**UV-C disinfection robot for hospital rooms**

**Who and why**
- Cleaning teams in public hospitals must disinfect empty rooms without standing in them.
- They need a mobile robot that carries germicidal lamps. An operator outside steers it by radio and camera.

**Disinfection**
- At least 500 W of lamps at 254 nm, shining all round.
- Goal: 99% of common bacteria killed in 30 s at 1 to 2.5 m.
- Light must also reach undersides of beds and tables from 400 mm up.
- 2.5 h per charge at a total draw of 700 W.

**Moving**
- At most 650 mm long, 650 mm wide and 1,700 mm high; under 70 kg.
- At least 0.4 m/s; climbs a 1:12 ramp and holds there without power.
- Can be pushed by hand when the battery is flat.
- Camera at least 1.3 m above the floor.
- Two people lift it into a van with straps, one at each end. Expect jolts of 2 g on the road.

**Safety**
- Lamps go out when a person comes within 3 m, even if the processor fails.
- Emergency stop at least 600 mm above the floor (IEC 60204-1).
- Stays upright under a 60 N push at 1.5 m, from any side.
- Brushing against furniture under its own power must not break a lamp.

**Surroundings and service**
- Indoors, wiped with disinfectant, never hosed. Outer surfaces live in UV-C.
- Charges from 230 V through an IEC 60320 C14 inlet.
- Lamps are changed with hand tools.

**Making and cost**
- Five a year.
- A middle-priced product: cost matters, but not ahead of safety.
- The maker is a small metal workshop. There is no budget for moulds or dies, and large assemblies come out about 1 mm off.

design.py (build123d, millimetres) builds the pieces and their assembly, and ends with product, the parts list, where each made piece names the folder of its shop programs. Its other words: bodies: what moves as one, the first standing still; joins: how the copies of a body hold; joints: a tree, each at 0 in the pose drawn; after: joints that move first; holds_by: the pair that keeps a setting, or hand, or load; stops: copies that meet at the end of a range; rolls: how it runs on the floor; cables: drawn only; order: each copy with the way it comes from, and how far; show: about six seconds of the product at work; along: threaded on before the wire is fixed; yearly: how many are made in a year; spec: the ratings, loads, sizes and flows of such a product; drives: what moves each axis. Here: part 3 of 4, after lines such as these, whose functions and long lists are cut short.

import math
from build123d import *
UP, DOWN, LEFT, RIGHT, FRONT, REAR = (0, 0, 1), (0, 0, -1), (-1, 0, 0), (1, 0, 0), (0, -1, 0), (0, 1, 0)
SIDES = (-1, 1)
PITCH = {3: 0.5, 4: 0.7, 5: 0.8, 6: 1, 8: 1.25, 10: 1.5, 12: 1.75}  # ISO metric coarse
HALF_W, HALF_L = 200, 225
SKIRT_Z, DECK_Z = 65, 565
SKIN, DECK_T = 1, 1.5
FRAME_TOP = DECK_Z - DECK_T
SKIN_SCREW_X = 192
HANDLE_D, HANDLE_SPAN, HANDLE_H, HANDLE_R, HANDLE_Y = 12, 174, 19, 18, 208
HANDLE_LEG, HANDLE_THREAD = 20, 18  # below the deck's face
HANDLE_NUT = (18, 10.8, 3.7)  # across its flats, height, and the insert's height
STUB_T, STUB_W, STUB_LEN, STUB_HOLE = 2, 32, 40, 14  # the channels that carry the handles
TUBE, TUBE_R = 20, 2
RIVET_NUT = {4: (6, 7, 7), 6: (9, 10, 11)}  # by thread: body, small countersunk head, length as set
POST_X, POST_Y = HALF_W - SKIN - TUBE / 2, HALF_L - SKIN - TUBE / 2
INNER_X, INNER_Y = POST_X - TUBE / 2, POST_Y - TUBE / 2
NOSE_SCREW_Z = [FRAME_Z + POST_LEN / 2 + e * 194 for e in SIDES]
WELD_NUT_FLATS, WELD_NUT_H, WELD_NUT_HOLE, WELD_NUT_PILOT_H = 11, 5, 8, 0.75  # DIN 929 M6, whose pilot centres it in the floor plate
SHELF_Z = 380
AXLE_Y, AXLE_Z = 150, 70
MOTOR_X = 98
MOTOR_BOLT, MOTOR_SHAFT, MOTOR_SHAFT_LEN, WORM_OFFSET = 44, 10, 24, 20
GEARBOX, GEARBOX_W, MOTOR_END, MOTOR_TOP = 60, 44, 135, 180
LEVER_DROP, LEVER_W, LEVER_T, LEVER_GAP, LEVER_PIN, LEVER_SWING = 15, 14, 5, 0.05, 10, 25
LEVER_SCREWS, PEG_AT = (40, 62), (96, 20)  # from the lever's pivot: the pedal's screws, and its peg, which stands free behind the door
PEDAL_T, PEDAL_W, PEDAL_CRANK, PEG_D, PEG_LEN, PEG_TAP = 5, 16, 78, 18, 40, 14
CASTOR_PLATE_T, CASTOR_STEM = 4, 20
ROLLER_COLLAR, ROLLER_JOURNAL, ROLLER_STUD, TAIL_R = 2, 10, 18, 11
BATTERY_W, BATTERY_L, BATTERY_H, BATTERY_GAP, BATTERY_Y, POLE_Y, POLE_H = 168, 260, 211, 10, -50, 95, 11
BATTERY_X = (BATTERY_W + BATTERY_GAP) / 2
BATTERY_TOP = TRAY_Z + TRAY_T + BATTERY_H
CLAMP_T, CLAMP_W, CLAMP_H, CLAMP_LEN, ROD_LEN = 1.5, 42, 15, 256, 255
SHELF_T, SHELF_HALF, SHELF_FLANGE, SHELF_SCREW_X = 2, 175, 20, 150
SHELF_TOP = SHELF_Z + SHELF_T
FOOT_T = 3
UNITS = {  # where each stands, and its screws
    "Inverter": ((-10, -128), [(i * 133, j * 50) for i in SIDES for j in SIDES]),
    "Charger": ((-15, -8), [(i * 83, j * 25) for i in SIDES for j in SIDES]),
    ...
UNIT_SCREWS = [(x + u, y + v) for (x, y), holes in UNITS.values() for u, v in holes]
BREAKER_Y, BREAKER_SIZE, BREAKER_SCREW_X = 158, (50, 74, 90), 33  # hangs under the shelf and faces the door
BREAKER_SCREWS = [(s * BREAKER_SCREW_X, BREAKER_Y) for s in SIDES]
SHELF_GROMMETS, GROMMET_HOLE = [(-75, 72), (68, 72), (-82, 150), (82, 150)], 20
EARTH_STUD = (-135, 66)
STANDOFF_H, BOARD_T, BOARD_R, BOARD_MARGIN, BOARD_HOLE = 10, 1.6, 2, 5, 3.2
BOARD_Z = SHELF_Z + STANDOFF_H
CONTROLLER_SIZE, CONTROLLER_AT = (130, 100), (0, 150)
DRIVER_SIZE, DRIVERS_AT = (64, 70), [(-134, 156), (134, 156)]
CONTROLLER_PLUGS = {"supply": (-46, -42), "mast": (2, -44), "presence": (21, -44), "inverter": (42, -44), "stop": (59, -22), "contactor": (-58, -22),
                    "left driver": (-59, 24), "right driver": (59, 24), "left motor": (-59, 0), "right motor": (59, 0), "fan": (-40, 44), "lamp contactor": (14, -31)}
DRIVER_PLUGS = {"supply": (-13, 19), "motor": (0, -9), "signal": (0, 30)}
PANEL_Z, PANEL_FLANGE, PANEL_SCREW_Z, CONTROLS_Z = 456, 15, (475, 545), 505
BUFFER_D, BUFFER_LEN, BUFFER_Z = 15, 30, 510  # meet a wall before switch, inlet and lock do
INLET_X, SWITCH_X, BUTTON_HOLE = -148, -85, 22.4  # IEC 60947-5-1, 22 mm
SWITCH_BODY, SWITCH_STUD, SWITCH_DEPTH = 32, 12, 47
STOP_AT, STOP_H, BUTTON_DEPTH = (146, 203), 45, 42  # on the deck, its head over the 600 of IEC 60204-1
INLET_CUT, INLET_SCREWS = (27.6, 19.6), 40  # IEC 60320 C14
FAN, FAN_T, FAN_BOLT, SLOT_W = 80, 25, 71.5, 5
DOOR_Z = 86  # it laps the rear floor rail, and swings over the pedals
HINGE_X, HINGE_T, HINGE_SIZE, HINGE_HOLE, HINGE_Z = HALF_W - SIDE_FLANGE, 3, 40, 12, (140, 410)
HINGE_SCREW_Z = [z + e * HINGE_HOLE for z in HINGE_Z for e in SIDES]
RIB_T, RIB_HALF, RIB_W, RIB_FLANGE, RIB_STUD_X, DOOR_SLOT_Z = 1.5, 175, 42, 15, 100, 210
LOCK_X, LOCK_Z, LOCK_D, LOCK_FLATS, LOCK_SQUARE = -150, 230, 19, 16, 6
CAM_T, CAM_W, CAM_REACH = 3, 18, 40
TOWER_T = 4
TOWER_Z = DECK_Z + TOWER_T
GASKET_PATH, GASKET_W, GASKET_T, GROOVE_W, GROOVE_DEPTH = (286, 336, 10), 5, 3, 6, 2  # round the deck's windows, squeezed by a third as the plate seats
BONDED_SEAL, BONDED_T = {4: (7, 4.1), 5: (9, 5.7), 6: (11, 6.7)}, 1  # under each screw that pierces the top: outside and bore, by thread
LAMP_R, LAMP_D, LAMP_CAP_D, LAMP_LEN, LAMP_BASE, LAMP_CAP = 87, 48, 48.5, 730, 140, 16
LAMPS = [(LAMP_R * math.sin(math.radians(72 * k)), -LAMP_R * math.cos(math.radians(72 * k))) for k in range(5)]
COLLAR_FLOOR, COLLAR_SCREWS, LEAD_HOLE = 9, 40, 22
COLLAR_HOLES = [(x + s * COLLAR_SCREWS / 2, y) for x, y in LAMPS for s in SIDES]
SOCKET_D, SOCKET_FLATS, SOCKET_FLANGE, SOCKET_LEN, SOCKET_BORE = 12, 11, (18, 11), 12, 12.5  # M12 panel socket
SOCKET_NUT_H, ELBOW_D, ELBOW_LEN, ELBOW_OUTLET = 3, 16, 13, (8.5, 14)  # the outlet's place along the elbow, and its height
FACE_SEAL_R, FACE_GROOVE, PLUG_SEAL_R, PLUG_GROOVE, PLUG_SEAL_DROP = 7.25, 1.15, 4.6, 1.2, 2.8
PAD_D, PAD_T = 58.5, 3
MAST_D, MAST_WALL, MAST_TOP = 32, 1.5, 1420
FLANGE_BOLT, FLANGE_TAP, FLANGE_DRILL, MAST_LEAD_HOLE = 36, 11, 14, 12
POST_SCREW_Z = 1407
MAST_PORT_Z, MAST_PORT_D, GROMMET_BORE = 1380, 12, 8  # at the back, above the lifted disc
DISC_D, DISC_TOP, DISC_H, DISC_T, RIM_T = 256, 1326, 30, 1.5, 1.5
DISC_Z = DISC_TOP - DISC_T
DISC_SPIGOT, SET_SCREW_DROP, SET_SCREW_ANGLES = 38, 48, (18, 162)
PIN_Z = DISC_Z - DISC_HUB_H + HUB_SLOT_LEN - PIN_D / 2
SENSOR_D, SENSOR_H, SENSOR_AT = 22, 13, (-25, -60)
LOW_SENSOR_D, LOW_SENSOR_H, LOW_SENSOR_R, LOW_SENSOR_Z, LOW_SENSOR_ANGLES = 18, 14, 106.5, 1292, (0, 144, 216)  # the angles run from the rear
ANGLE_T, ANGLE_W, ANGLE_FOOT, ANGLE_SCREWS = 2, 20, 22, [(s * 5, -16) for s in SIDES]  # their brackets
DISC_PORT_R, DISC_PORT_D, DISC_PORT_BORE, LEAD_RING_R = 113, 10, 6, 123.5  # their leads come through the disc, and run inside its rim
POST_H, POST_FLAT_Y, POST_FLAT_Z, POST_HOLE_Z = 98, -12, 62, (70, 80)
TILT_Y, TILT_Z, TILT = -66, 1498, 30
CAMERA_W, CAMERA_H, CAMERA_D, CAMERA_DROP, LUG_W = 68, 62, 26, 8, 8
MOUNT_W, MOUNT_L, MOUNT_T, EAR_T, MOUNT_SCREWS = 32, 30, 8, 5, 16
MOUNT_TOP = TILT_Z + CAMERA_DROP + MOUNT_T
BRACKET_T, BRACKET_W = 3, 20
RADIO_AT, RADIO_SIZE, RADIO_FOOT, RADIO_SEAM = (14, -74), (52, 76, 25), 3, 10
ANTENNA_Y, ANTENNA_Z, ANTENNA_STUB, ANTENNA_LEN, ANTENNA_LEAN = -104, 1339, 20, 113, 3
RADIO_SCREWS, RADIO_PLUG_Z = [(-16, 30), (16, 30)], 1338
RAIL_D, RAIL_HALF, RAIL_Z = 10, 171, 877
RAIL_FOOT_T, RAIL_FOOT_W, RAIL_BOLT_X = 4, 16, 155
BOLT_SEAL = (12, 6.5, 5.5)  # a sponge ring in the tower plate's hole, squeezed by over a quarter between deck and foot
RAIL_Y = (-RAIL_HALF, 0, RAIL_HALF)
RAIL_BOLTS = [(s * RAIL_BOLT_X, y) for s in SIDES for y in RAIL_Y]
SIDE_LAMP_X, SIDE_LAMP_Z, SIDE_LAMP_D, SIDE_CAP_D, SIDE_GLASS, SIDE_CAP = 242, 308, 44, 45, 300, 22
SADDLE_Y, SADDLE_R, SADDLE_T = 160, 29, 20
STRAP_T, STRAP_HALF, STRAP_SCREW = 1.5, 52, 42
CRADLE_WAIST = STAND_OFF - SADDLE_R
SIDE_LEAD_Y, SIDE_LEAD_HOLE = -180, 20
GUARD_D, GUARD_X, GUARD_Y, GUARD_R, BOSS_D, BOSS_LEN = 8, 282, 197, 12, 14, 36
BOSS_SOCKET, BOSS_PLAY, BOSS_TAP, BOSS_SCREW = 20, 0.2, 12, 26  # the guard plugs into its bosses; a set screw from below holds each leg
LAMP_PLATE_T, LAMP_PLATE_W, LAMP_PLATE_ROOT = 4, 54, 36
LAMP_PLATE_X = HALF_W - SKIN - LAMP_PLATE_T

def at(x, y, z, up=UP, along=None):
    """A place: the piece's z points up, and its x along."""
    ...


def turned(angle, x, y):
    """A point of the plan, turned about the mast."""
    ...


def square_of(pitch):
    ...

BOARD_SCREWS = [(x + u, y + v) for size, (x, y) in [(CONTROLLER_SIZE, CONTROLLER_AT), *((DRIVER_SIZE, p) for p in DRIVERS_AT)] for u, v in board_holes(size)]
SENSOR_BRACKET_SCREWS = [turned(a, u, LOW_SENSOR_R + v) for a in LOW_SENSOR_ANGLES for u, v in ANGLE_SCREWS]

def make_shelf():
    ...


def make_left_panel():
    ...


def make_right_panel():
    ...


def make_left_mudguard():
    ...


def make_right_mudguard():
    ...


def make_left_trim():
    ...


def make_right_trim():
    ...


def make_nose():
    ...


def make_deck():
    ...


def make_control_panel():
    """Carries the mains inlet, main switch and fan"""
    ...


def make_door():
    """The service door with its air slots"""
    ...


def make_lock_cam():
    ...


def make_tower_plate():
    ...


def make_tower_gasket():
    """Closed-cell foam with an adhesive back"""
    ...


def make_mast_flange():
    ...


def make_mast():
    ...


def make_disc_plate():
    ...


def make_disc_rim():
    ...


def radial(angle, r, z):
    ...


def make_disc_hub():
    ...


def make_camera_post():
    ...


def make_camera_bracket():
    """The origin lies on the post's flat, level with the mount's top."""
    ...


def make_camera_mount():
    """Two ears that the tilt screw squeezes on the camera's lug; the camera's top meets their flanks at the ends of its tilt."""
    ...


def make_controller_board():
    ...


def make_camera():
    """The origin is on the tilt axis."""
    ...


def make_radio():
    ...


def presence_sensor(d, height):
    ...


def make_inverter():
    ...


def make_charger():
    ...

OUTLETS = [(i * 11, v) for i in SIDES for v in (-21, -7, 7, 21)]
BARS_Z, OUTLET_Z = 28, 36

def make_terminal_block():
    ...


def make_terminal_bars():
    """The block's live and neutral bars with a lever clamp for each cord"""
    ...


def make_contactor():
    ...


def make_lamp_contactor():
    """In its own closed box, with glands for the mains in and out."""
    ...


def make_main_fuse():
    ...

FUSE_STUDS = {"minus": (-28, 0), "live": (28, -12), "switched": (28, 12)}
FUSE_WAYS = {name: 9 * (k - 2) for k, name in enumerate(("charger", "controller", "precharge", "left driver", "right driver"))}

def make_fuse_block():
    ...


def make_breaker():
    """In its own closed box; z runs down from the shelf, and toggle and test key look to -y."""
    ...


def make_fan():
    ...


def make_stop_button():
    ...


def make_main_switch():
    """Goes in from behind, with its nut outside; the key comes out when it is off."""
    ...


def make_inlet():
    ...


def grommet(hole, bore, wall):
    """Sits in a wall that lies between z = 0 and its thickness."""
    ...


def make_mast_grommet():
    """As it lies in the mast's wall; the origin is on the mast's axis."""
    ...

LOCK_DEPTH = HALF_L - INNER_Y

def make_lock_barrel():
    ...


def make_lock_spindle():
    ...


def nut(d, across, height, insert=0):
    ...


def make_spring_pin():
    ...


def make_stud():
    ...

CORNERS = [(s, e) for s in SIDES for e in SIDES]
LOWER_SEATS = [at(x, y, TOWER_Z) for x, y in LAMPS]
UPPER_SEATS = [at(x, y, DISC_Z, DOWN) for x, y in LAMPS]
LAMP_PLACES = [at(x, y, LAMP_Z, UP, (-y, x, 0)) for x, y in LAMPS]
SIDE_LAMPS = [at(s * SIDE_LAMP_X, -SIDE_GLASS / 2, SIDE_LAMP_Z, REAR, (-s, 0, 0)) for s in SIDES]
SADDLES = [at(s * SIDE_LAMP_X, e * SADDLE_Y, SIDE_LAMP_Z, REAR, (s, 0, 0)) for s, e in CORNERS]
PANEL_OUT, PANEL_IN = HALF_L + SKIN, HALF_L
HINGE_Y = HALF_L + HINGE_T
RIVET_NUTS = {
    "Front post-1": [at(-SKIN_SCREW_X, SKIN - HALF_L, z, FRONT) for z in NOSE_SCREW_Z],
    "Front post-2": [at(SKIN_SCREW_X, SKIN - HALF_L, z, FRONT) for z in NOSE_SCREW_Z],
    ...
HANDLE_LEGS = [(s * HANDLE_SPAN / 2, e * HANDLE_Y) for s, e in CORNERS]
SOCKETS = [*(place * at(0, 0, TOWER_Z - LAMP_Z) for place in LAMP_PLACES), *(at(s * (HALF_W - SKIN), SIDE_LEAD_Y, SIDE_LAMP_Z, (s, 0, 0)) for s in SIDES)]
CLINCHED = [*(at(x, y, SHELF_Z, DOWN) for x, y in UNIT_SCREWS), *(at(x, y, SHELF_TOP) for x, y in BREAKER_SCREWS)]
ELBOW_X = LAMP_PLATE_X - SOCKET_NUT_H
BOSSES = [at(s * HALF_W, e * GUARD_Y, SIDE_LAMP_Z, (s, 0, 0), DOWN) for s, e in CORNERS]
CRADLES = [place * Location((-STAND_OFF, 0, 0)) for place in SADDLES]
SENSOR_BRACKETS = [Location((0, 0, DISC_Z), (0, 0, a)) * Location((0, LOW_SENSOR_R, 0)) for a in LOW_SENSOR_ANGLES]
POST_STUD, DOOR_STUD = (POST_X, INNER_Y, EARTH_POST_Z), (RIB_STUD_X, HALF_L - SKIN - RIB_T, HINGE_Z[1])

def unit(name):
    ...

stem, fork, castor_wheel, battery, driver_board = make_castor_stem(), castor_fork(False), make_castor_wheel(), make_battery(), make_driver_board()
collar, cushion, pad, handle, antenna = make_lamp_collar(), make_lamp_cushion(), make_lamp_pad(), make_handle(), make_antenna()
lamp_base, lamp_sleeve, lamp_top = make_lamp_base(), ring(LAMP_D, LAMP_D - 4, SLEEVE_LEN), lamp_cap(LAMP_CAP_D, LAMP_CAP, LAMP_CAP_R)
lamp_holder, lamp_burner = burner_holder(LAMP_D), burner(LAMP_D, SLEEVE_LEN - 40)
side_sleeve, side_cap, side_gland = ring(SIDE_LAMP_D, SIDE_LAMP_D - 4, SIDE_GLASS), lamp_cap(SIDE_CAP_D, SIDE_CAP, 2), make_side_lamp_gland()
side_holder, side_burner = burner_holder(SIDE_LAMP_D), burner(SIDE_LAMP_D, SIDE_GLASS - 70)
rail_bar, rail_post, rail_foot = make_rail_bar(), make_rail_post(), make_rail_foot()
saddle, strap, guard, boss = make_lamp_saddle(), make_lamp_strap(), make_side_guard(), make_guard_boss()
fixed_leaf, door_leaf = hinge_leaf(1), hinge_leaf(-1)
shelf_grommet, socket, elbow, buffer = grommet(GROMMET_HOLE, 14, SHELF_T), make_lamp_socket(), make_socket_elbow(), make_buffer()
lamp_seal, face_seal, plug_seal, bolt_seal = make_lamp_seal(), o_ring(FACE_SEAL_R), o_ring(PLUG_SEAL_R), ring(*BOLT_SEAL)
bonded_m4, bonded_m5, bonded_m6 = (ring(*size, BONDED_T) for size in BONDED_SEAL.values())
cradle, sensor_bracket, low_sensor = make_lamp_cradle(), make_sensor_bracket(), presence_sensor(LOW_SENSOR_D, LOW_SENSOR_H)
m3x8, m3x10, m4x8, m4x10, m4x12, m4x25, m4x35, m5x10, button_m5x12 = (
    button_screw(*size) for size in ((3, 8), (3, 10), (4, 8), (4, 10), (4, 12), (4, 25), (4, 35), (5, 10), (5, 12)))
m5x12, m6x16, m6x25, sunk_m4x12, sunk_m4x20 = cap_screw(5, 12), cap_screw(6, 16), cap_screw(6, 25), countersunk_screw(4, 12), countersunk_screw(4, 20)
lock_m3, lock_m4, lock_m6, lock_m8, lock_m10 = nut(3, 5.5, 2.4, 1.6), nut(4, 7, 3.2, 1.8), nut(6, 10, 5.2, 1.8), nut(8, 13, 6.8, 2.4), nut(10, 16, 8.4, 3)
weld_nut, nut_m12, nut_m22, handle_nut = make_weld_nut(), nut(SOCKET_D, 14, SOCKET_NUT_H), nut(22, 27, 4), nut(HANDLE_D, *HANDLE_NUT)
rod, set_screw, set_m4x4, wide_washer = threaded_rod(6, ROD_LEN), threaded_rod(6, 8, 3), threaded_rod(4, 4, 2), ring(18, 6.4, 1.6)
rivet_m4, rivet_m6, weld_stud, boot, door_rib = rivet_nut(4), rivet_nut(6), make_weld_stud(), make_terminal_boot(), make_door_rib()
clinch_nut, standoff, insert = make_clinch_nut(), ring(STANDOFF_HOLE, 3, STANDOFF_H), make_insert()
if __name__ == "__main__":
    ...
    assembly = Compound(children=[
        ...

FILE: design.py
        *[at(s * BATTERY_X, BATTERY_Y + e * POLE_Y, BATTERY_TOP) * boot for s, e in CORNERS],  # Terminal boot

        at(0, 0, SHELF_Z) * make_shelf(),  # Shelf-1
        *[at(s * SHELF_SCREW_X, e * POST_Y, SHELF_TOP) * m4x10 for s, e in CORNERS],  # Shelf screw with thread lock
        *[place * clinch_nut for place in CLINCHED],  # Clinch nut
        *[at(x, y, SHELF_TOP + FOOT_T) * m4x8 for x, y in UNIT_SCREWS],  # Unit screw
        *[at(x, y, SHELF_Z) * standoff for x, y in BOARD_SCREWS],  # Standoff
        *[at(x, y, BOARD_Z + BOARD_T) * m3x8 for x, y in BOARD_SCREWS],  # Board screw
        *[at(x, y, SHELF_Z) * shelf_grommet for x, y in SHELF_GROMMETS],  # Shelf grommet
        at(*EARTH_STUD, SHELF_Z) * make_stud(),  # Earth stud-1
        at(*EARTH_STUD, SHELF_TOP) * lock_m4,  # Earth nut-1
        unit("Inverter") * make_inverter(),  # Inverter-1
        unit("Charger") * make_charger(),  # Charger-1
        unit("Terminal block") * make_terminal_block(),  # Terminal block-1
        unit("Terminal block") * at(0, 0, BARS_Z) * make_terminal_bars(),  # Terminal bars-1
        unit("Contactor") * make_contactor(),  # Contactor-1
        unit("Main fuse") * make_main_fuse(),  # Main fuse-1
        unit("Fuse block") * make_fuse_block(),  # Fuse block-1
        unit("Lamp contactor") * make_lamp_contactor(),  # Lamp contactor-1
        at(0, BREAKER_Y, SHELF_Z, DOWN) * make_breaker(),  # Lamp breaker-1
        *[at(x, y, SHELF_Z - FOOT_T, DOWN) * m4x8 for x, y in BREAKER_SCREWS],  # Breaker screw
        at(*CONTROLLER_AT, BOARD_Z) * make_controller_board(),  # Controller board-1
        *[at(x, y, BOARD_Z) * driver_board for x, y in DRIVERS_AT],  # Motor driver board

        at(0, 0, SKIRT_Z) * make_left_panel(),  # Left panel-1
        at(0, 0, SKIRT_Z) * make_right_panel(),  # Right panel-1
        at(0, 0, 0) * make_left_mudguard(),  # Left mudguard-1
        at(0, 0, 0) * make_right_mudguard(),  # Right mudguard-1
        at(0, 0, SKIRT_Z) * make_left_trim(),  # Left trim-1
        at(0, 0, SKIRT_Z) * make_right_trim(),  # Right trim-1
        at(0, -HALF_L, SKIRT_Z) * make_nose(),  # Nose-1
        *[at(s * SKIN_SCREW_X, -PANEL_OUT, z, FRONT) * m4x10 for s in SIDES for z in NOSE_SCREW_Z],  # Nose screw with thread lock
        at(-SKIN_SCREW_X, HALF_L, NOSE_SCREW_Z[0], REAR) * m4x10,  # Side screw with thread lock-1
        at(0, 0, FRAME_TOP) * make_deck(),  # Deck-1
        *[at(0, e * HANDLE_Y, DECK_Z) * handle for e in SIDES],  # Handle
        *[at(x, y, FRAME_TOP - STUB_T, DOWN) * handle_nut for x, y in HANDLE_LEGS],  # Handle nut
        at(*STOP_AT, DECK_Z) * make_stop_button(),  # Emergency stop button-1

        at(0, PANEL_IN, PANEL_Z) * make_control_panel(),  # Control panel-1
        *[at(s * SKIN_SCREW_X, PANEL_OUT, z, REAR) * m4x10 for s in SIDES for z in PANEL_SCREW_Z],  # Panel screw with thread lock
        at(0, PANEL_IN, CONTROLS_Z, FRONT) * make_fan(),  # Fan-1
        *[at(u, PANEL_OUT, CONTROLS_Z + v, REAR) * m4x35 for u, v in square_of(FAN_BOLT)],  # Fan screw
        *[at(u, PANEL_IN - FAN_T, CONTROLS_Z + v, FRONT) * lock_m4 for u, v in square_of(FAN_BOLT)],  # Fan nut
        *[at(s * POST_X, PANEL_OUT, BUFFER_Z, REAR) * buffer for s in SIDES],  # Rear buffer
        at(SWITCH_X, PANEL_OUT, CONTROLS_Z, REAR) * make_main_switch(),  # Main switch-1
        *[place * nut_m22 for place in (at(*STOP_AT, FRAME_TOP, DOWN), at(SWITCH_X, PANEL_OUT, CONTROLS_Z, REAR))],  # Panel nut
        at(INLET_X, PANEL_OUT, CONTROLS_Z, REAR, LEFT) * make_inlet(),  # Mains inlet-1
        *[at(INLET_X + s * INLET_SCREWS / 2, PANEL_OUT + 3, CONTROLS_Z, REAR) * m3x10 for s in SIDES],  # Inlet screw
        *[at(INLET_X + s * INLET_SCREWS / 2, PANEL_IN, CONTROLS_Z, FRONT, UP) * lock_m3 for s in SIDES],  # Inlet nut

        at(0, HALF_L - SKIN, DOOR_Z) * make_door(),  # Door-1
        *[at(0, HALF_L - SKIN, z) * door_rib for z in HINGE_Z],  # Door rib
        *[at(HINGE_X, HINGE_Y, z) * fixed_leaf for z in HINGE_Z],  # Hinge fixed leaf
        *[at(HINGE_X, HINGE_Y, z) * door_leaf for z in HINGE_Z],  # Hinge door leaf
        *[at(HINGE_X + HINGE_HOLE, HINGE_Y, z, REAR) * sunk_m4x12 for z in HINGE_SCREW_Z],  # Hinge screw
        *[at(HINGE_X - HINGE_HOLE, HINGE_Y, z, REAR) * sunk_m4x12 for z in HINGE_SCREW_Z],  # Door screw

        *[at(HINGE_X - HINGE_HOLE, HALF_L - SKIN - RIB_T, z, FRONT) * lock_m4 for z in HINGE_SCREW_Z],  # Door nut
        at(LOCK_X, HALF_L, LOCK_Z, REAR) * make_lock_barrel(),  # Lock barrel-1
        at(LOCK_X, HALF_L, LOCK_Z, REAR) * make_lock_spindle(),  # Lock spindle-1
        at(LOCK_X, HALF_L - SKIN, LOCK_Z, FRONT) * nut(LOCK_D, 24, 4),  # Lock nut-1
        at(LOCK_X, INNER_Y, LOCK_Z, FRONT, LEFT) * make_lock_cam(),  # Lock cam-1
        at(LOCK_X, INNER_Y - CAM_T, LOCK_Z, FRONT) * m4x10,  # Cam screw-1

        at(0, 0, DECK_Z) * make_tower_plate(),  # Tower plate-1
        at(0, 0, DECK_Z + GROOVE_DEPTH - GASKET_T) * make_tower_gasket(),  # Tower gasket-1
        at(0, 0, TOWER_Z) * make_mast_flange(),  # Mast flange-1
        at(0, 0, TOWER_Z) * make_mast(),  # Mast-1
        at(0, 0.3 - MAST_D / 2, PIN_Z, REAR) * make_spring_pin(),  # Mast pin-1
        at(0, 0, MAST_PORT_Z, UP, FRONT) * make_mast_grommet(),  # Mast grommet-1
        at(0, 0, FRAME_TOP - TUBE) * grommet(MAST_LEAD_HOLE, GROMMET_BORE, TUBE + DECK_T + TOWER_T),  # Deck grommet-1
        *[at(x, y, DECK_Z, DOWN) * bonded_m5 for x, y in square_of(FLANGE_BOLT)],  # Flange screw washer
        *[at(x, y, DECK_Z - BONDED_T, DOWN) * button_m5x12 for x, y in square_of(FLANGE_BOLT)],  # Flange screw with thread lock
        *[seat * collar for seat in LOWER_SEATS + UPPER_SEATS],  # Lamp collar
        *[seat * at(0, 0, COLLAR_FLOOR) * pad for seat in LOWER_SEATS + UPPER_SEATS],  # Lamp pad
        *[seat * at(0, 0, COLLAR_FLOOR + PAD_T) * lamp_seal for seat in LOWER_SEATS],  # Lamp seal
        *[seat * at(0, 0, COLLAR_FLOOR + PAD_T) * cushion for seat in UPPER_SEATS],  # Lamp cushion
        *[at(x, y, DECK_Z, DOWN) * bonded_m4 for x, y in COLLAR_HOLES],  # Collar screw washer
        *[at(x, y, DECK_Z - BONDED_T, DOWN) * m4x12 for x, y in COLLAR_HOLES],  # Lower collar screw
        *[at(x, y, DISC_TOP) * m4x10 for x, y in COLLAR_HOLES],  # Collar screw
        *[place * socket for place in SOCKETS],  # Lamp socket
        *[place * at(0, 0, FACE_GROOVE / 2) * face_seal for place in SOCKETS],  # Socket O-ring
        *[place * at(0, 0, SOCKET_FLANGE[1] - PLUG_SEAL_DROP) * plug_seal for place in SOCKETS],  # Plug O-ring
        *[place * at(0, 0, -t, DOWN) * nut_m12 for place, t in zip(SOCKETS, [TOWER_T] * 5 + [LAMP_PLATE_T] * 2)],  # Socket nut
        *[at(s * ELBOW_X, SIDE_LEAD_Y, SIDE_LAMP_Z, (-s, 0, 0), UP) * elbow for s in SIDES],  # Socket elbow
        *[place * lamp_base for place in LAMP_PLACES],  # UV lamp base
        *[place * at(0, 0, LAMP_BASE) * lamp_holder for place in LAMP_PLACES],  # UV lamp holder
        *[place * at(0, 0, LAMP_BASE + 6) * lamp_burner for place in LAMP_PLACES],  # UV lamp burner
        *[place * at(0, 0, LAMP_BASE) * lamp_sleeve for place in LAMP_PLACES],  # UV lamp sleeve
        *[place * at(0, 0, LAMP_LEN - LAMP_CAP) * lamp_top for place in LAMP_PLACES],  # UV lamp cap
        at(0, 0, DISC_Z) * make_disc_plate(),  # Disc plate-1
        at(0, 0, DISC_TOP - DISC_H) * make_disc_rim(),  # Disc rim-1
        at(0, 0, DISC_Z) * make_disc_hub(),  # Disc hub-1
        *[radial(a, MAST_D / 2 + 8, DISC_Z - SET_SCREW_DROP) * set_screw for a in SET_SCREW_ANGLES],  # Hub set screw
        at(*RADIO_AT, DISC_TOP) * make_radio(),  # Radio-1
        *[at(RADIO_AT[0] + s * RADIO_SIZE[0] / 2, ANTENNA_Y, ANTENNA_Z, UP, (s, 0, 0)) * antenna for s in SIDES],  # Antenna
        *[at(RADIO_AT[0] + u, RADIO_AT[1] + v, DISC_Z, DOWN) * m3x8 for u, v in RADIO_SCREWS],  # Radio screw
        at(*SENSOR_AT, DISC_TOP) * presence_sensor(SENSOR_D, SENSOR_H),  # Presence sensor-1
        at(*SENSOR_AT, DISC_Z, DOWN) * m3x8,  # Sensor screw-1
        *[place * sensor_bracket for place in SENSOR_BRACKETS],  # Sensor bracket
        *[place * at(0, 0, LOW_SENSOR_Z - DISC_Z, REAR) * low_sensor for place in SENSOR_BRACKETS],  # Low presence sensor
        *[place * at(0, -ANGLE_T, LOW_SENSOR_Z - DISC_Z, FRONT) * m3x8 for place in SENSOR_BRACKETS],  # Sensor screw
        *[at(x, y, DISC_TOP) * m3x8 for x, y in SENSOR_BRACKET_SCREWS],  # Sensor bracket screw
        at(0, DISC_PORT_R, DISC_Z) * grommet(DISC_PORT_D, DISC_PORT_BORE, DISC_T),  # Disc grommet-1

        at(0, 0, MAST_TOP) * make_camera_post(),  # Camera post-1
        at(0, -MAST_D / 2, POST_SCREW_Z, FRONT) * m5x10,  # Post screw-1
        at(0, POST_FLAT_Y, MOUNT_TOP) * make_camera_bracket(),  # Camera bracket-1
        *[at(0, POST_FLAT_Y - BRACKET_T, MAST_TOP + z, FRONT) * m4x10 for z in POST_HOLE_Z],  # Bracket screw
        at(0, TILT_Y, TILT_Z) * make_camera_mount(),  # Camera mount-1
        *[at(0, TILT_Y + e * MOUNT_SCREWS / 2, MOUNT_TOP) * insert for e in SIDES],  # Mount insert
        *[at(0, TILT_Y + e * MOUNT_SCREWS / 2, MOUNT_TOP + BRACKET_T) * m3x8 for e in SIDES],  # Mount screw
        at(0, TILT_Y, TILT_Z) * make_camera(),  # Camera-1
        at(LUG_W / 2 + EAR_T, TILT_Y, TILT_Z, RIGHT) * m4x25,  # Tilt screw-1
        at(-LUG_W / 2 - EAR_T, TILT_Y, TILT_Z, LEFT) * lock_m4,  # Tilt nut-1

        *[at(x, y, TOWER_Z, UP, (x, 0, 0)) * rail_foot for x, y in RAIL_BOLTS],  # Rail foot
        *[at(s * RAIL_HALF, y, TOWER_Z + RAIL_FOOT_T) * rail_post for s in SIDES for y in RAIL_Y],  # Rail post
        *[Location((0, 0, RAIL_Z), (0, 0, 90 * k)) * at(0, RAIL_HALF, 0) * rail_bar for k in range(4)],  # Rail bar
        *[at(x, y, DECK_Z + (TOWER_T - BOLT_SEAL[2]) / 2) * bolt_seal for x, y in RAIL_BOLTS],  # Rail bolt seal
        *[at(x, y, TOWER_Z + RAIL_FOOT_T) * bonded_m6 for x, y in RAIL_BOLTS],  # Rail bolt washer
        *[at(x, y, TOWER_Z + RAIL_FOOT_T + BONDED_T) * m6x25 for x, y in RAIL_BOLTS],  # Rail bolt

        *[place * side_sleeve for place in SIDE_LAMPS],  # Side lamp sleeve
        *[place * side_holder for place in SIDE_LAMPS],  # Side lamp holder
        *[place * at(0, 0, 6) * side_burner for place in SIDE_LAMPS],  # Side lamp burner
        *[place * end * side_cap for place in SIDE_LAMPS for end in (at(0, 0, 0, DOWN), at(0, 0, SIDE_GLASS))],  # Side lamp cap
        *[place * at(0, 0, -SIDE_CAP, DOWN) * side_gland for place in SIDE_LAMPS],  # Side lamp gland
        *[place * cradle for place in CRADLES],  # Lamp cradle
        *[place * at(CRADLE_WAIST, 0, 0, RIGHT) * sunk_m4x20 for place in CRADLES],  # Cradle screw
        *[place * saddle for place in SADDLES],  # Lamp saddle
        *[place * strap for place in SADDLES],  # Lamp strap
        *[at(s * (HALF_W + STRAP_T), e * SADDLE_Y, SIDE_LAMP_Z + v * STRAP_SCREW, (s, 0, 0)) * m4x8 for s, e in CORNERS for v in SIDES],  # Strap screw
        *[at(s * HALF_W, 0, SIDE_LAMP_Z, UP, (s, 0, 0)) * guard for s in SIDES],  # Side guard
        *[place * boss for place in BOSSES],  # Guard boss
        *[place * at(GUARD_D / 2 + 4, 0, BOSS_SCREW, RIGHT) * set_m4x4 for place in BOSSES],  # Guard set screw
        *[at(s * LAMP_PLATE_X, e * GUARD_Y, SIDE_LAMP_Z, (-s, 0, 0)) * m5x12 for s, e in CORNERS],  # Guard screw
    ])


def n(name, *numbers):
    """Copies by number."""
    return [f"{name}-{k}" for k in numbers]


def every(name, count):
    return n(name, *range(1, count + 1))


def put(copies, way, travel):
    return {"put": copies, "from": list(way), "travel": travel}


def led(copies, *moves):
    return {"put": copies, "path": [list(m) for m in moves]}


def made(name, finish, material="stainless steel 304", **more):
    return {name: {"folder": name.lower().replace(" ", "_"), "material": material, "finish": finish, **more}}


def bought(name, what, finish=None, material=None, grams=None, **more):
    return {name: {"bought": what, **{k: v for k, v in dict(finish=finish, material=material, grams=grams).items() if v}, **more}}


def thread(male, d, start, end, pitch=None):
    return {"male": male, "d": d, "pitch": pitch or PITCH[d], "from": list(start), "to": list(end)}


def lead(d, colour, *corners, ends_on="frame"):
    """A cable through its corners, each rounded to a radius of 3.2 diameters."""
    points = [Vector(c) for c in corners]
    ways = [(b - a).normalized() for a, b in zip(points, points[1:])]
    stations = [(points[0], ways[0])]
    for corner, a, b in zip(points[1:], ways, ways[1:]):
        back = 3.2 * d * math.tan(math.radians(a.get_angle(b)) / 2)
        stations += [(corner - a * back, a), (corner + b * back, b)]
    through = [["frame", [round(v, 1) for v in p], [round(v, 3) for v in w]] for p, w in [*stations, (points[-1], ways[-1])]]
    through[-1][0] = ends_on
    return {"d": d, "finish": f"{colour} rubber", "through": through}


def on_unit(name, u, v, h):
    return (UNITS[name][0][0] + u, UNITS[name][0][1] + v, SHELF_TOP + h)


def on_controller(plug):
    return (CONTROLLER_AT[0] + CONTROLLER_PLUGS[plug][0], CONTROLLER_AT[1] + CONTROLLER_PLUGS[plug][1], BOARD_Z + BOARD_T)


def on_driver(k, plug):
    return (DRIVERS_AT[k][0] + DRIVER_PLUGS[plug][0], DRIVERS_AT[k][1] + DRIVER_PLUGS[plug][1], BOARD_Z + BOARD_T)


def pole(side, end):
    return (side * BATTERY_X, BATTERY_Y + end * POLE_Y, BATTERY_TOP + POLE_H)


def level(point, z):
    return (point[0], point[1], z)


def arch(d, colour, start, end, z):
    """A cable that rises from one terminal, crosses at height z and drops to the other."""
    return lead(d, colour, start, level(start, z), level(end, z), end)


def behind_panel(x, depth, u=0, v=0):
    return (x + u, PANEL_OUT - depth, CONTROLS_Z + v)


def fuse_stud(name):
    return on_unit("Fuse block", *FUSE_STUDS[name], 32)


def fuse_way(name):
    return on_unit("Fuse block", FUSE_WAYS[name], 17, 24)


def from_panel(d, colour, start, y, end):
    """A cable that leaves the back of a part in the control panel, turns at y and drops to its terminal."""
    return lead(d, colour, start, (start[0], y, start[2]), level(end, start[2]), end)


def power_cables():
    fuse_in, fuse_out, bus = on_unit("Main fuse", 18, 0, 30), on_unit("Main fuse", -18, 0, 30), fuse_stud("minus")
    live, switched, plus, minus = on_unit("Contactor", -12, 0, 66), on_unit("Contactor", 12, 0, 66), on_unit("Inverter", 139, 30, 45), on_unit("Inverter", 139, -30, 45)
    mains, feed, stud = on_unit("Inverter", -139, 20, 40), on_unit("Terminal block", *OUTLETS[0], OUTLET_Z), (*EARTH_STUD, SHELF_Z + 12)
    earth, breaker, gap = on_unit("Terminal block", 8, 29, 22), BREAKER_Y - BREAKER_SIZE[1] / 2, -186
    lamps_in, lamps_out = (on_unit("Lamp contactor", s * 12, 0, 70) for s in SIDES)
    on_post, on_door = ((x, y - 12, z) for x, y, z in (POST_STUD, DOOR_STUD))
    return [arch(7, "black", pole(-1, -1), pole(1, -1), 345),
            *(lead(7, colour, pole(s, 1), level(pole(s, 1), 325), (*hole, 362), (*hole, 450), level(end, 450), end) for s, colour, hole, end in zip(SIDES, ("black", "red"), SHELF_GROMMETS, (bus, fuse_in))),
            *(from_panel(7, "red", behind_panel(SWITCH_X, SWITCH_DEPTH, v=e * SWITCH_STUD), 140, end) for e, end in zip(SIDES, (fuse_out, live))),
            arch(5, "red", live, fuse_stud("live"), 470),
            lead(7, "red", switched, level(switched, 476), (160, plus[1], 476), (160, *plus[1:]), plus),
            lead(7, "black", minus, (160, *minus[1:]), (160, minus[1], 490), level(bus, 490), bus),
            arch(5, "red", switched, fuse_stud("switched"), 482),
            lead(7, "white", mains, (gap, *mains[1:]), (gap, mains[1], 335), (gap, 88, 335), (10, 88, 335), (10, breaker, 335)),
            lead(7, "white", (-10, breaker, 348), (-10, lamps_in[1], 348), (gap, lamps_in[1], 348), (gap, lamps_in[1], 480), level(lamps_in, 480), lamps_in),
            lead(7, "white", lamps_out, level(lamps_out, 480), (gap, 25, 480), level(feed, 480), feed),
            from_panel(6, "white", behind_panel(INLET_X, 24, 5), 170, on_unit("Charger", -62, 0, 52)),
            arch(5, "red", on_unit("Charger", 62, 3, 52), fuse_way("charger"), 460), arch(5, "black", on_unit("Charger", 62, -3, 52), bus, 468),
            from_panel(3, "green", behind_panel(INLET_X, 24, -5), 150, stud),
            lead(3, "green", earth, (earth[0], 40, earth[2]), (earth[0], 40, 430), level(stud, 430), stud),
            lead(3, "green", stud, level(stud, 535), (on_post[0], 130, 535), (on_post[0], 130, on_post[2]), on_post),
            lead(3, "green", on_post, (on_post[0], 176, on_post[2]), (160, 176, 455), (160, 205, 442), (120, 196, 436), (on_door[0], 190, on_door[2]), on_door, ends_on="door")]


def up_the_mast(plug, z, x):
    """Corners from the controller to inside the mast, level with its port; x keeps two leads apart, and each beside the cross pin."""
    start, beside = on_controller(plug), math.copysign(7, x)
    return [start, level(start, z), (x, 0, z), (x, 0, 700), (beside, -4, 900), (beside, -4, PIN_Z + 15), (x, -6, PIN_Z + 45), (x, -6, MAST_PORT_Z)]


def sensor_cables():
    """The lead from the mast and those of the other three sensors meet at the rear one."""
    crown, under, over = LOW_SENSOR_Z + LOW_SENSOR_D / 2, DISC_Z - 8, DISC_TOP + 12
    dome = (SENSOR_AT[0], SENSOR_AT[1] + SENSOR_D / 2, DISC_TOP + 2.5)
    rear, beside = (1.3, DISC_PORT_R, crown), (-1.3, DISC_PORT_R, crown)
    spans = [range(0, LOW_SENSOR_ANGLES[1] + 1, 18), range(360, LOW_SENSOR_ANGLES[2] - 1, -18)]
    ends = [[(*turned(a, 0, DISC_PORT_R), crown) for a in (span[0], span[-1])] for span in spans]
    return [lead(2.5, "grey", *up_the_mast("presence", 476, -2.2), (-2.2, 44, MAST_PORT_Z), (-2.2, 44, over), level(rear, over), rear),
            lead(2.5, "grey", beside, level(beside, over), (dome[0], 70, over), (dome[0], 30, dome[2]), dome),
            *(lead(2.5, "grey", start, level(start, under), *((*turned(a, 0, LEAD_RING_R), under) for a in span[1:-1]), level(end, under), end) for span, (start, end) in zip(spans, ends))]


def control_cables():
    button, stop, contactor = (*STOP_AT, DECK_Z - BUTTON_DEPTH), on_controller("stop"), on_controller("contactor")
    remote, relay, fan = on_unit("Inverter", -131, -30, 40), on_controller("inverter"), on_controller("fan")
    port, socket = ((RADIO_AT[0] + u, RADIO_AT[1] + RADIO_SIZE[1] / 2, RADIO_PLUG_Z) for u in (20, 12))
    top = TILT_Z - 32
    return [arch(3, "red", button, stop, 485), arch(3, "red", on_unit("Charger", 58, 0, 52), stop, 454),
            arch(4, "red", contactor, on_unit("Contactor", 0, 10, 55), 462), arch(3, "red", contactor, fuse_way("precharge"), 440),
            arch(4, "black", fuse_way("controller"), on_controller("supply"), 432),
            from_panel(2.5, "black", (0, PANEL_IN - FAN_T + 2, CONTROLS_Z), 180, fan),
            lead(3, "grey", relay, level(relay, 462), (-160, remote[1], 462), (-160, *remote[1:]), remote),
            lead(4, "black", *up_the_mast("mast", 470, 1.3), (1.3, 34, MAST_PORT_Z), (1.3, 34, RADIO_PLUG_Z), (port[0], 34, RADIO_PLUG_Z), port),
            arch(4, "grey", on_controller("lamp contactor"), on_unit("Lamp contactor", 0, 11, 60), 492),
            lead(2.5, "brown", socket, (socket[0], -12, socket[2]), (19, -4, 1375), (21, -4, top - 25), (10, -30, top), (-CAMERA_W / 2 - 4, -30, top), (-CAMERA_W / 2 - 4, TILT_Y + 11, top), ends_on="camera")]


def drive_cables(k):
    side, name = SIDES[k], ("left", "right")[k]
    x, y, top = side * (MOTOR_X - GEARBOX_W / 2), AXLE_Y + side * WORM_OFFSET, AXLE_Z + MOTOR_TOP
    gx, gy = SHELF_GROMMETS[2 + k]
    motor, tail, cap = on_driver(k, "motor"), on_controller(f"{name} motor"), (x + side * 30, y, AXLE_Z + MOTOR_END - 4)
    return [arch(5, "black", fuse_way(f"{name} driver"), on_driver(k, "supply"), 448),
            lead(5, "black", cap, (x + side * 50, *cap[1:]), (x + side * 50, y, 280), (gx + side * 3, gy, 340), (gx + side * 3, gy, 432), level(motor, 432), motor),
            lead(5, "grey", (x, y, top), (x, y, 280), (gx - side * 3, gy, 340), (gx - side * 3, gy, 395), (gx - side * 3, gy + 30, 425), (gx - side * 3, gy + 30, 456), level(tail, 456), tail),
            arch(4, "grey", on_controller(f"{name} driver"), on_driver(k, "signal"), 440)]


def lamp_cables():
    outlets = [on_unit("Terminal block", u, v, OUTLET_Z) for u, v in OUTLETS]
    upright = [arch(6, "white", (x, y, TOWER_Z - SOCKET_LEN), outlets[k], z) for (x, y), k, z in zip(LAMPS, (4, 5, 6, 7, 1), (490, 500, 510, 520, 528))]
    beside = [arch(6, "white", (s * (ELBOW_X - ELBOW_OUTLET[0]), SIDE_LEAD_Y, SIDE_LAMP_Z + ELBOW_OUTLET[1]), outlets[k], z) for s, k, z in ((-1, 2, 470), (1, 3, 480))]
    return upright + beside


def drive_steps(k):
    """Each drive is built on the bench, and lifted into its fork as one unit."""
    side, four = SIDES[k], range(4 * k + 1, 4 * k + 5)
    out, back, name = (side, 0, 0), (-side, 0, 0), ("left", "right")[k]
    own = lambda *names: [f"{piece}-{k + 1}" for piece in names]
    return [{"group": f"{name} drive", "steps": [
                {"group": f"{name} spindle", "steps": [
                    {"put": own("Axle")}, put(own("Bearing inner ring", "Bearing outer ring"), back, 35), put(own("Wheel bearing inner ring", "Wheel bearing outer ring"), out, 70),
                    put(own("Coupling key"), (0, side, 0), 15), put(own("Jaw coupling"), back, 25)]},
                {"put": own("Bearing housing")}, put([f"@{name} spindle"], out, 90),
                put(own("Gearmotor case", "Gearmotor shaft", "Gearmotor brake", "Freewheel lever"), back, 30),
                *(led(n("Motor screw with thread lock", j), (side * 20, 0, 0), (0, side * u * 2, 0)) for j, (u, _) in zip(four, square_of(MOTOR_BOLT))),
                put(own("Freewheel pedal"), back, 15), put(n("Pedal screw with thread lock", 2 * k + 1, 2 * k + 2), back, 15),
                put(own("Pedal peg"), out, 15), put(own("Peg screw with thread lock"), back, 20),
                put(own("Bearing cover"), out, 60), put(own("Bearing spacer"), out, 60), put(own("Hub key"), (0, side, 0), 15)]},
            led([f"@{name} drive"], (side * 2, 0, 0), (0, 0, -MOTOR_TOP - 20)), put(n("Housing screw with thread lock", *four), out, 20)]


def side_steps(k):
    side, one, two, four = SIDES[k], (k + 1,), (2 * k + 1, 2 * k + 2), range(4 * k + 1, 4 * k + 5)
    out, name = (side, 0, 0), ("left", "right")[k]
    return [{"group": f"{name} side", "steps": [{"put": [f"{name.capitalize()} panel-1"]}, put([f"{name.capitalize()} mudguard-1"], out, 20)]},
            put([f"@{name} side"], out, 60), put([f"{name.capitalize()} trim-1"], out, 40),
            put(n("Lamp cradle", *two), out, 20), put(n("Cradle screw", *two), out, 25),
            put(n("Guard boss", *two), out, 20), *(led(n("Guard screw", j), (-side * 40, 0, 0), (0, e * 100, 0)) for j, e in zip(two, SIDES)),
            put(n("Wheel hub", *one), out, 40), put(n("Axle washer", *one), out, 10), put(n("Axle screw with thread lock", *one), out, 25),
            put([*n("Wheel rim", *one), *n("Tyre", *one)], out, 50), put(n("Wheel screw with thread lock", *four), out, 20)]


def side_lamp_steps(k):
    """Lamp and guard go on from outside, with the body shut, and come off the same way."""
    two, four, out, name = (2 * k + 1, 2 * k + 2), range(4 * k + 1, 4 * k + 5), (SIDES[k], 0, 0), ("left", "right")[k]
    return [{"group": f"{name} lamp", "steps": [
                {"put": [*(f"Side lamp {part}-{k + 1}" for part in ("sleeve", "holder", "burner", "gland")), *n("Side lamp cap", *two)]},
                put(n("Lamp saddle", two[0]), FRONT, 50), put(n("Lamp saddle", two[1]), REAR, 40), put(n("Lamp strap", *two), out, 90)]},
            put([f"@{name} lamp"], out, 60), put(n("Strap screw", *four), out, 20),
            put(n("Side guard", k + 1), out, 100), put(n("Guard set screw", *two), DOWN, 15)]


def socket_parts(k):
    return [f"{name}-{k}" for name in ("Lamp socket", "Socket O-ring", "Plug O-ring")]


def sensor_steps(k):
    """A sensor is screwed to its bracket on the bench, and both go under the disc."""
    x, y = (round(v, 4) for v in turned(LOW_SENSOR_ANGLES[k], 0, 1))
    return [{"group": f"sensor {k + 1}", "steps": [
                {"put": n("Sensor bracket", k + 1)}, put(n("Low presence sensor", k + 1), (x, y, 0), 15), put(n("Sensor screw", k + 2), (-x, -y, 0), 15)]},
            put([f"@sensor {k + 1}"], DOWN, 50)]


def lever_body(k):
    return [*(f"{name}-{k + 1}" for name in ("Freewheel lever", "Freewheel pedal", "Pedal peg", "Peg screw with thread lock")), *n("Pedal screw with thread lock", 2 * k + 1, 2 * k + 2)]


def wheel_body(k):
    one = ("Gearmotor shaft", "Jaw coupling", "Axle", "Bearing inner ring", "Wheel bearing inner ring", "Bearing spacer", "Coupling key", "Hub key", "Wheel hub", "Axle washer",
           "Axle screw with thread lock", "Wheel rim", "Tyre")
    return [*(f"{name}-{k + 1}" for name in one), *n("Wheel screw with thread lock", *range(4 * k + 1, 4 * k + 5))]


def joined(how, one, others):
    return [[one, other, how] for other in others]


POLISHED, MILL_FINISH, ALUMINIUM, BLACK = "polished stainless steel", "stainless steel", "aluminium 6061-T6", "black plastic"
GEARMOTOR = "DC worm gear motor 24 V 60 W, 3000 rpm, 45:1, with spring brake 24 V 6 W 0.15 N m, freewheel lever with its switch 2 A, Hall encoder and suppression capacitors"
CASTOR, BRAKE_CASTOR = "swivel castor 50 mm, M10 stem, 40 kg", "swivel castor 50 mm with side brake, M10 stem, 40 kg"
WHEEL, LAMP, SIDE_LAMP = "wheel 140 x 30, ribbed rubber on aluminium", "UV-C lamp 254 nm 230 V 100 W with ballast and plug, in quartz sleeve", "UV-C lamp 254 nm 230 V 30 W with ballast and plug, in quartz sleeve"
RADIO, HINGE, LOCK = "radio link 2.4 GHz for control and video, 5 V 2 W", "butt hinge 40 x 40", "quarter-turn lock 19 mm for a square key"
SOCKET, ROLLER = "keyed panel socket M12, 250 V 4 A, L N PE, IP67, with its O-rings", "anti-tip roller 30 x 14 on a stud M8, 50 kg"
TERMINALS = "covered terminal block 230 V, L N PE, 8 ways with lever clamps"
CASTOR_NAMES = [("left castor", "Castor", 1), ("right castor", "Castor", 2), ("middle castor", "Middle castor", 1)]
POSTS = ["Front post-1", "Front post-2", "Lock post-1", "Hinge post-1"]
RIVETED = [tube for tube, places in RIVET_NUTS.items() for _ in places]

product = {
    "name": "UV disinfection mobile robot",
    "yearly": 5,

    "pieces": {k: v for piece in [
        *(made(name, MILL_FINISH) for name in ("Floor plate", "Castor plate", "Front post", "Lock post", "Hinge post", "Sill", "Floor rail", "Shelf rail", "Top rail", "Deck rail",
                                               "Bearing plate", "Handle stub", "Lamp plate", "Battery tray", "Battery clamp", "Clamp plate", "Bearing cover", "Lock cam", "Camera bracket", "Door rib",
                                               "Freewheel pedal", "Sensor bracket")),
        *(made(name, POLISHED) for name in ("Left panel", "Right panel", "Left mudguard", "Right mudguard", "Left trim", "Right trim", "Nose", "Deck", "Control panel", "Door", "Tower plate", "Mast flange", "Mast", "Disc plate", "Disc rim",
                                            "Disc hub", "Rail foot", "Rail post", "Rail bar", "Lamp strap", "Side guard", "Guard boss")),
        *(made(name, "aluminium", ALUMINIUM) for name in ("Bearing housing", "Bearing spacer", "Wheel hub", "Lamp collar", "Lamp cradle", "Camera post")),
        *(made(name, "black rubber", "silicone") for name in ("Lamp pad", "Lamp seal", "Lamp cushion", "Lamp saddle")),
        made("Handle", POLISHED, threads=[thread(True, HANDLE_D, (s * HANDLE_SPAN / 2, 0, -HANDLE_LEG), (s * HANDLE_SPAN / 2, 0, HANDLE_THREAD - HANDLE_LEG)) for s in SIDES]),
        *(made(name, "black rubber", "foam") for name in ("Battery divider", "Tower gasket")), made("Axle", MILL_FINISH, "stainless steel 303"), made("Shelf", "aluminium", "aluminium 5052-H32"), made("Camera mount", BLACK, "ASA"),
        made("Controller board", "green plastic", "FR4"), made("Motor driver board", "green plastic", "FR4"),

        bought("Castor stem", CASTOR, "zinc steel", "steel", 40, threads=[thread(True, 10, (0, 0, 0), (0, 0, CASTOR_STEM))]),
        bought("Castor fork", CASTOR, "black paint", "steel", 75), bought("Castor wheel", CASTOR, "#d2412f plastic", "TPU", 40),
        bought("Middle castor stem", BRAKE_CASTOR, "zinc steel", "steel", 40, threads=[thread(True, 10, (0, 0, 0), (0, 0, CASTOR_STEM))]),
        bought("Middle castor fork", BRAKE_CASTOR, "black paint", "steel", 90),
        bought("Middle castor wheel", BRAKE_CASTOR, "dark grey plastic", "TPU", 40),
        bought("Gearmotor case", GEARMOTOR, "dark grey paint", "steel", 1150, threads=[thread(False, 5, (u, v, 0), (u, v, -12)) for u, v in square_of(MOTOR_BOLT)]),
        bought("Gearmotor shaft", GEARMOTOR, "steel", "steel", 33), bought("Gearmotor brake", GEARMOTOR, "black paint", "steel", 280),
        bought("Freewheel lever", GEARMOTOR, "red paint", "steel", 47, threads=[thread(False, 5, (x, 0, LEVER_GAP), (x, 0, LEVER_GAP + LEVER_T)) for x in LEVER_SCREWS]),
        bought("Pedal peg", "cylindrical grip 18 x 40 with a steel bush M6", "red plastic", "PA6-GF30", 18, threads=[thread(False, 6, (0, 0, 0), (0, 0, PEG_TAP))]),
        bought("Anti-tip stud", ROLLER, "zinc steel", "steel", 21, threads=[thread(True, 8, (0, 0, 0), (0, 0, -ROLLER_STUD))]), bought("Anti-tip roller", ROLLER, "dark grey plastic", "PA6", 10),
        bought("Jaw coupling", "jaw coupling 30 x 32, 12 N m, keyed clamp hubs 10 and 12", "aluminium", "aluminium", 50),
        bought("Bearing outer ring", "BEARING 6002"), bought("Bearing inner ring", "BEARING 6002"),
        bought("Wheel bearing outer ring", "BEARING 6202"), bought("Wheel bearing inner ring", "BEARING 6202"),
        bought("Coupling key", "key DIN 6885 A 4 x 4 x 12", "steel", "steel", 1.4), bought("Hub key", "key DIN 6885 A 5 x 5 x 20", "steel", "steel", 3.7),
        *(bought(name, f"blind rivet nut M{d}, small countersunk head", MILL_FINISH, "stainless steel", grams, threads=[thread(False, d, (0, 0, -2.5), (0, 0, -RIVET_NUT[d][2]))])
          for name, d, grams in (("Rivet nut", 4, 0.9), ("Rail rivet nut", 6, 3))),
        bought("Mast pin", "spring pin ISO 8752 5 x 40", MILL_FINISH, "stainless steel", 3.8),
        bought("Rear buffer", "rubber buffer 15 x 30 with stud M4 x 10", "black rubber", "rubber", 9, threads=[thread(True, 4, (0, 0, 0), (0, 0, -10))]),
        bought("Weld nut", "weld nut DIN 929 M6", MILL_FINISH, "stainless steel", 2.3, threads=[thread(False, 6, (0, 0, -WELD_NUT_PILOT_H), (0, 0, WELD_NUT_H - WELD_NUT_PILOT_H))]),
        bought("Bonding stud", "weld stud ISO 13918 M4 x 12", MILL_FINISH, "stainless steel", 1.2, threads=[thread(True, 4, (0, 0, 1), (0, 0, 12))]),
        bought("Handle nut", "lock nut M12 with nylon insert", MILL_FINISH, "stainless steel", 17, threads=[thread(False, HANDLE_D, (0, 0, 0), (0, 0, HANDLE_NUT[1]))]),
        bought("Terminal boot", "insulating boot for an M8 battery terminal", "black rubber", "silicone", 4),
        bought("Axle washer", "washer ISO 7093 M6", MILL_FINISH, "stainless steel", 2.8),
        bought("Wheel rim", WHEEL, "aluminium", "aluminium", 190), bought("Tyre", WHEEL, "#35332f rubber", "rubber", 180),

        bought("Battery", "LiFePO4 battery 12.8 V 80 Ah with BMS and thermistor", "dark grey plastic", "ABS", 7800),
        bought("Inverter", "sine inverter 24 V to 230 V, 1 kW, neutral bonded to earth, with remote input and thermal cut-out", "#2b4f8f paint", "aluminium", 2100),
        bought("Charger", "LiFePO4 charger 230 V to 29.2 V 8 A, fused, with drive inhibit contact", "black paint", "aluminium", 650),
        bought("Terminal block", TERMINALS, "light grey plastic", "PA6 V0", 55), bought("Terminal bars", TERMINALS, "brass", "brass", 45),
        bought("Contactor", "sealed contactor 100 A, coil 24 V with suppressor", BLACK, "PBT-GF30 V0", 190),
        bought("Lamp contactor", "contactor 230 V 20 A, 2 NO and a mirror contact, coil 24 V 2 W, in its enclosure", "light grey plastic", "PC V0", 170),
        bought("Main fuse", "fuse holder with MIDI fuse 50 A", BLACK, "PA6 V0", 50),
        bought("Fuse block", "blade fuse block with negative bus and two feeds, 10 A, 3 A and 3 A, 10 A, 10 A", BLACK, "PA6 V0", 125),
        bought("Lamp breaker", "RCBO 230 V 6 A 30 mA, two poles, in its enclosure", "light grey plastic", "PC V0", 300),
        bought("Lamp socket", SOCKET, "nickel", "brass", 22, threads=[thread(True, SOCKET_D, (0, 0, 0), (0, 0, -SOCKET_LEN), 1)]),
        bought("Socket O-ring", SOCKET, "black rubber", "rubber FKM", 0.15), bought("Plug O-ring", SOCKET, "black rubber", "rubber FKM", 0.1),
        bought("Socket nut", "panel nut M12 x 1", "nickel", "brass", 1.5, threads=[thread(False, SOCKET_D, (0, 0, 0), (0, 0, SOCKET_NUT_H), 1)]),
        bought("Socket elbow", "angled backshell M12 x 1, swivelling, with cord grip", BLACK, "PA6 V0", 4,
               threads=[thread(False, SOCKET_D, (0, 0, 0), (0, 0, SOCKET_LEN - LAMP_PLATE_T - SOCKET_NUT_H + 1), 1)]),
        *(bought(name, f"bonded seal washer M{d}, stainless with an EPDM lip", MILL_FINISH, "stainless steel", grams)
          for name, d, grams in (("Collar screw washer", 4, 0.2), ("Flange screw washer", 5, 0.3), ("Rail bolt washer", 6, 0.4))),
        bought("Rail bolt seal", "closed-cell silicone sponge ring 12 x 6.5 x 5.5", "black rubber", "foam", 0.2),
        bought("Fan", "fan 80 x 25, 24 V 2 W", BLACK, "PBT-GF30 V0", 80),
        bought("Emergency stop button", "emergency stop button 22 mm, latching, 1 NC, IP65 to its panel", "red plastic", "PA6", 55, threads=[thread(True, 22, (0, 0, 0), (0, 0, -14), 1)]),
        bought("Main switch", "battery isolator switch 22 mm, 24 V 100 A, with removable key", BLACK, "PA6", 120, threads=[thread(True, 22, (0, 0, 0), (0, 0, 7), 1)]),
        bought("Panel nut", "panel nut M22 x 1", "nickel", "brass", 8, threads=[thread(False, 22, (0, 0, 0), (0, 0, 4), 1)]),
        bought("Mains inlet", "appliance inlet IEC 60320 C14, insulated terminals", BLACK, "PA6 V0", 15),
        bought("Shelf grommet", "grommet 20 x 14", "black rubber", "rubber", 2), bought("Disc grommet", "grommet 10 x 6", "black rubber", "silicone", 0.5),
        bought("Mast grommet", "grommet 12 x 8", "black rubber", "silicone", 0.7), bought("Deck grommet", "sleeve grommet 12 x 8, 30 long", "black rubber", "silicone", 2.3),
        bought("Hinge fixed leaf", HINGE, MILL_FINISH, "stainless steel", 20), bought("Hinge door leaf", HINGE, MILL_FINISH, "stainless steel", 19),
        bought("Lock barrel", LOCK, "chrome", "zinc", 28, threads=[thread(True, LOCK_D, (0, 0, 0), (0, 0, -17), 1)]),
        bought("Lock spindle", LOCK, BLACK, "zinc", 35, threads=[thread(False, 4, (0, 0, 0.2 - CAM_T - LOCK_DEPTH), (0, 0, 11 - LOCK_DEPTH))]),
        bought("Lock nut", "panel nut M19 x 1", "zinc steel", "steel", 6, threads=[thread(False, LOCK_D, (0, 0, 0), (0, 0, 4), 1)]),

        bought("UV lamp base", LAMP, BLACK, "PBT-GF30 V0", 190), bought("UV lamp holder", LAMP, "chrome", "aluminium", 10), bought("UV lamp burner", LAMP, "clear", "glass", 100),
        bought("UV lamp sleeve", LAMP, "clear", "glass", 300), bought("UV lamp cap", LAMP, "black rubber", "PBT-GF30 V0", 20),
        bought("Side lamp sleeve", SIDE_LAMP, "clear", "glass", 150), bought("Side lamp holder", SIDE_LAMP, "chrome", "aluminium", 8), bought("Side lamp burner", SIDE_LAMP, "clear", "glass", 45),
        bought("Side lamp cap", SIDE_LAMP, "black rubber", "PBT-GF30 V0", 35), bought("Side lamp gland", SIDE_LAMP, "nickel", "brass", 12),
        bought("Camera", "wide-angle camera 5 V 2 W", BLACK, "ABS", 95),
        bought("Radio", RADIO, "light grey plastic", "ABS", 80, threads=[thread(False, 3, (u, v, 0), (u, v, 7)) for u, v in RADIO_SCREWS]),
        bought("Antenna", RADIO, "white plastic", "ABS", 8),
        bought("Presence sensor", "infrared presence sensor 24 V 0.3 W, 360 degrees, 6 m, contact 0.5 A opens on a person", BLACK, "PC", 7, threads=[thread(False, 3, (0, 0, 0), (0, 0, 7.5))]),
        bought("Low presence sensor", "infrared presence sensor 24 V 0.3 W, wall type, 180 degrees and straight down, 8 m, contact 0.5 A opens on a person", "white plastic", "PC", 5,
               threads=[thread(False, 3, (0, 0, 0), (0, 0, 7.5))]),

        # Screws are A2. Each one in a metal thread is set with medium thread lock, and each through bolt has a lock nut.
        *(bought(name, what, MILL_FINISH if what.startswith(("ISO", "ROD", "DIN")) else None) for what, names in {
            "ISO7380 M3x8": ("Board screw", "Radio screw", "Sensor screw", "Sensor bracket screw", "Mount screw"), "ISO7380 M3x10": ("Inlet screw",), "ISO7380 M4x8": ("Unit screw", "Breaker screw", "Strap screw"),
            "ISO7380 M4x10": ("Shelf screw with thread lock", "Nose screw with thread lock", "Side screw with thread lock", "Panel screw with thread lock", "Cam screw", "Collar screw", "Bracket screw"),
            "ISO7380 M4x12": ("Lower collar screw",), "ISO7380 M4x25": ("Tilt screw",), "ISO7380 M4x35": ("Fan screw",),
            "ISO7380 M5x10": ("Post screw", "Pedal screw with thread lock"), "ISO7380 M5x12": ("Flange screw with thread lock",),
            "ISO10642 M4x12": ("Hinge screw", "Door screw"), "ISO10642 M4x20": ("Cradle screw",), "ISO4762 M6x16": ("Axle screw with thread lock", "Peg screw with thread lock"), "ISO4762 M6x25": ("Rail bolt",),
            "ISO4762 M5x12": ("Motor screw with thread lock", "Housing screw with thread lock", "Wheel screw with thread lock", "Guard screw"),
            "ISO10511 M3": ("Inlet nut",), "ISO10511 M4": ("Earth nut", "Bonding nut", "Fan nut", "Door nut", "Tilt nut"), "ISO7040 M6": ("Clamp nut",), "ISO7040 M8": ("Anti-tip nut",), "ISO7040 M10": ("Castor nut",),
            f"ROD M6x{ROD_LEN}": ("Clamp rod",), "ISO4026 M6x8": ("Hub set screw",), "ISO4026 M4x4": ("Guard set screw",),
            "CLINCH M4": ("Clinch nut",), f"STANDOFF M3x{STANDOFF_H}": ("Standoff",), "STUD M4x12": ("Earth stud",), "INSERT M3x4": ("Mount insert",)}.items() for name in names),
    ] for k, v in piece.items()},

    "bodies": {
        "frame": ["Floor plate-1"],
        "left wheel": wheel_body(0), "right wheel": wheel_body(1), "left lever": lever_body(0), "right lever": lever_body(1),
        "left roller": ["Anti-tip roller-1"], "right roller": ["Anti-tip roller-2"],
        **{name: [f"{piece} fork-{k}"] for name, piece, k in CASTOR_NAMES},
        **{f"{name} wheel": [f"{piece} wheel-{k}"] for name, piece, k in CASTOR_NAMES},
        "camera": ["Camera-1"],
        "door": ["Door-1", *every("Door rib", 2), "Bonding stud-2", "Bonding nut-2", *every("Hinge door leaf", 2), *every("Door screw", 4), *every("Door nut", 4), "Lock barrel-1", "Lock nut-1"],
        "lock": ["Lock spindle-1", "Lock cam-1", "Cam screw-1"],
    },

    "joins": [  # welds are TIG, dressed flush under the deck and the skins, but for the ribs' and mudguards' spot welds, the studs and the weld nuts
        *joined("weld", "Floor plate-1", ["Castor plate-1", *POSTS, *every("Sill", 2), *every("Floor rail", 3), *every("Weld nut", 2)]),
        *(j for k, (front, rear) in enumerate([POSTS[0::2], POSTS[1::2]]) for j in [
            *joined("weld", front, [f"Sill-{k + 1}", f"Top rail-{k + 1}", "Shelf rail-1", f"Lamp plate-{2 * k + 1}"]),
            *joined("weld", rear, ["Floor rail-3", f"Top rail-{k + 1}", "Shelf rail-2", f"Lamp plate-{2 * k + 2}"]),
            *joined("weld", f"Sill-{k + 1}", every("Floor rail", 2)), *joined("weld", f"Top rail-{k + 1}", every("Deck rail", 3))]),
        *(j for k in (2, 3) for j in joined("weld", f"Floor rail-{k}", every("Bearing plate", 2))),
        *joined("weld", "Deck rail-1", n("Handle stub", 1, 3)), *joined("weld", "Deck rail-3", n("Handle stub", 2, 4)),
        *joined("weld", "Castor plate-1", ["Floor rail-1", *POSTS[:2]]), *joined("weld", "Battery tray-1", every("Floor rail", 2)), *joined("weld", "Deck-1", every("Handle", 2)),
        ["Left panel-1", "Left mudguard-1", "weld"], ["Right panel-1", "Right mudguard-1", "weld"],
        *joined("weld", "Door-1", every("Door rib", 2)), ["Bonding stud-1", "Hinge post-1", "weld"], ["Bonding stud-2", "Door rib-2", "weld"],
        *([f"Rivet nut-{k}", tube, "crimp"] for k, tube in enumerate(RIVETED, 1)),  # set by pulling a bulge behind the wall
        *([f"Rail rivet nut-{k + 1}", f"Deck rail-{k % 3 + 1}", "crimp"] for k in range(6)), ["Mast pin-1", "Mast-1", "press"],
        *([f"Terminal boot-{k}", f"Battery-{(k + 1) // 2}", "press"] for k in range(1, 5)),
        *joined("weld", "Mast-1", ["Mast flange-1"]), *joined("weld", "Disc plate-1", ["Disc rim-1", "Disc hub-1"]),
        *([f"Rail foot-{k}", f"Rail post-{k}", "weld"] for k in range(1, 7)), *([f"Rail bar-{k}", f"Rail bar-{k % 4 + 1}", "weld"] for k in range(1, 5)),
        *joined("weld", "Rail bar-2", n("Rail post", 1, 2, 3)), *joined("weld", "Rail bar-4", n("Rail post", 4, 5, 6)),
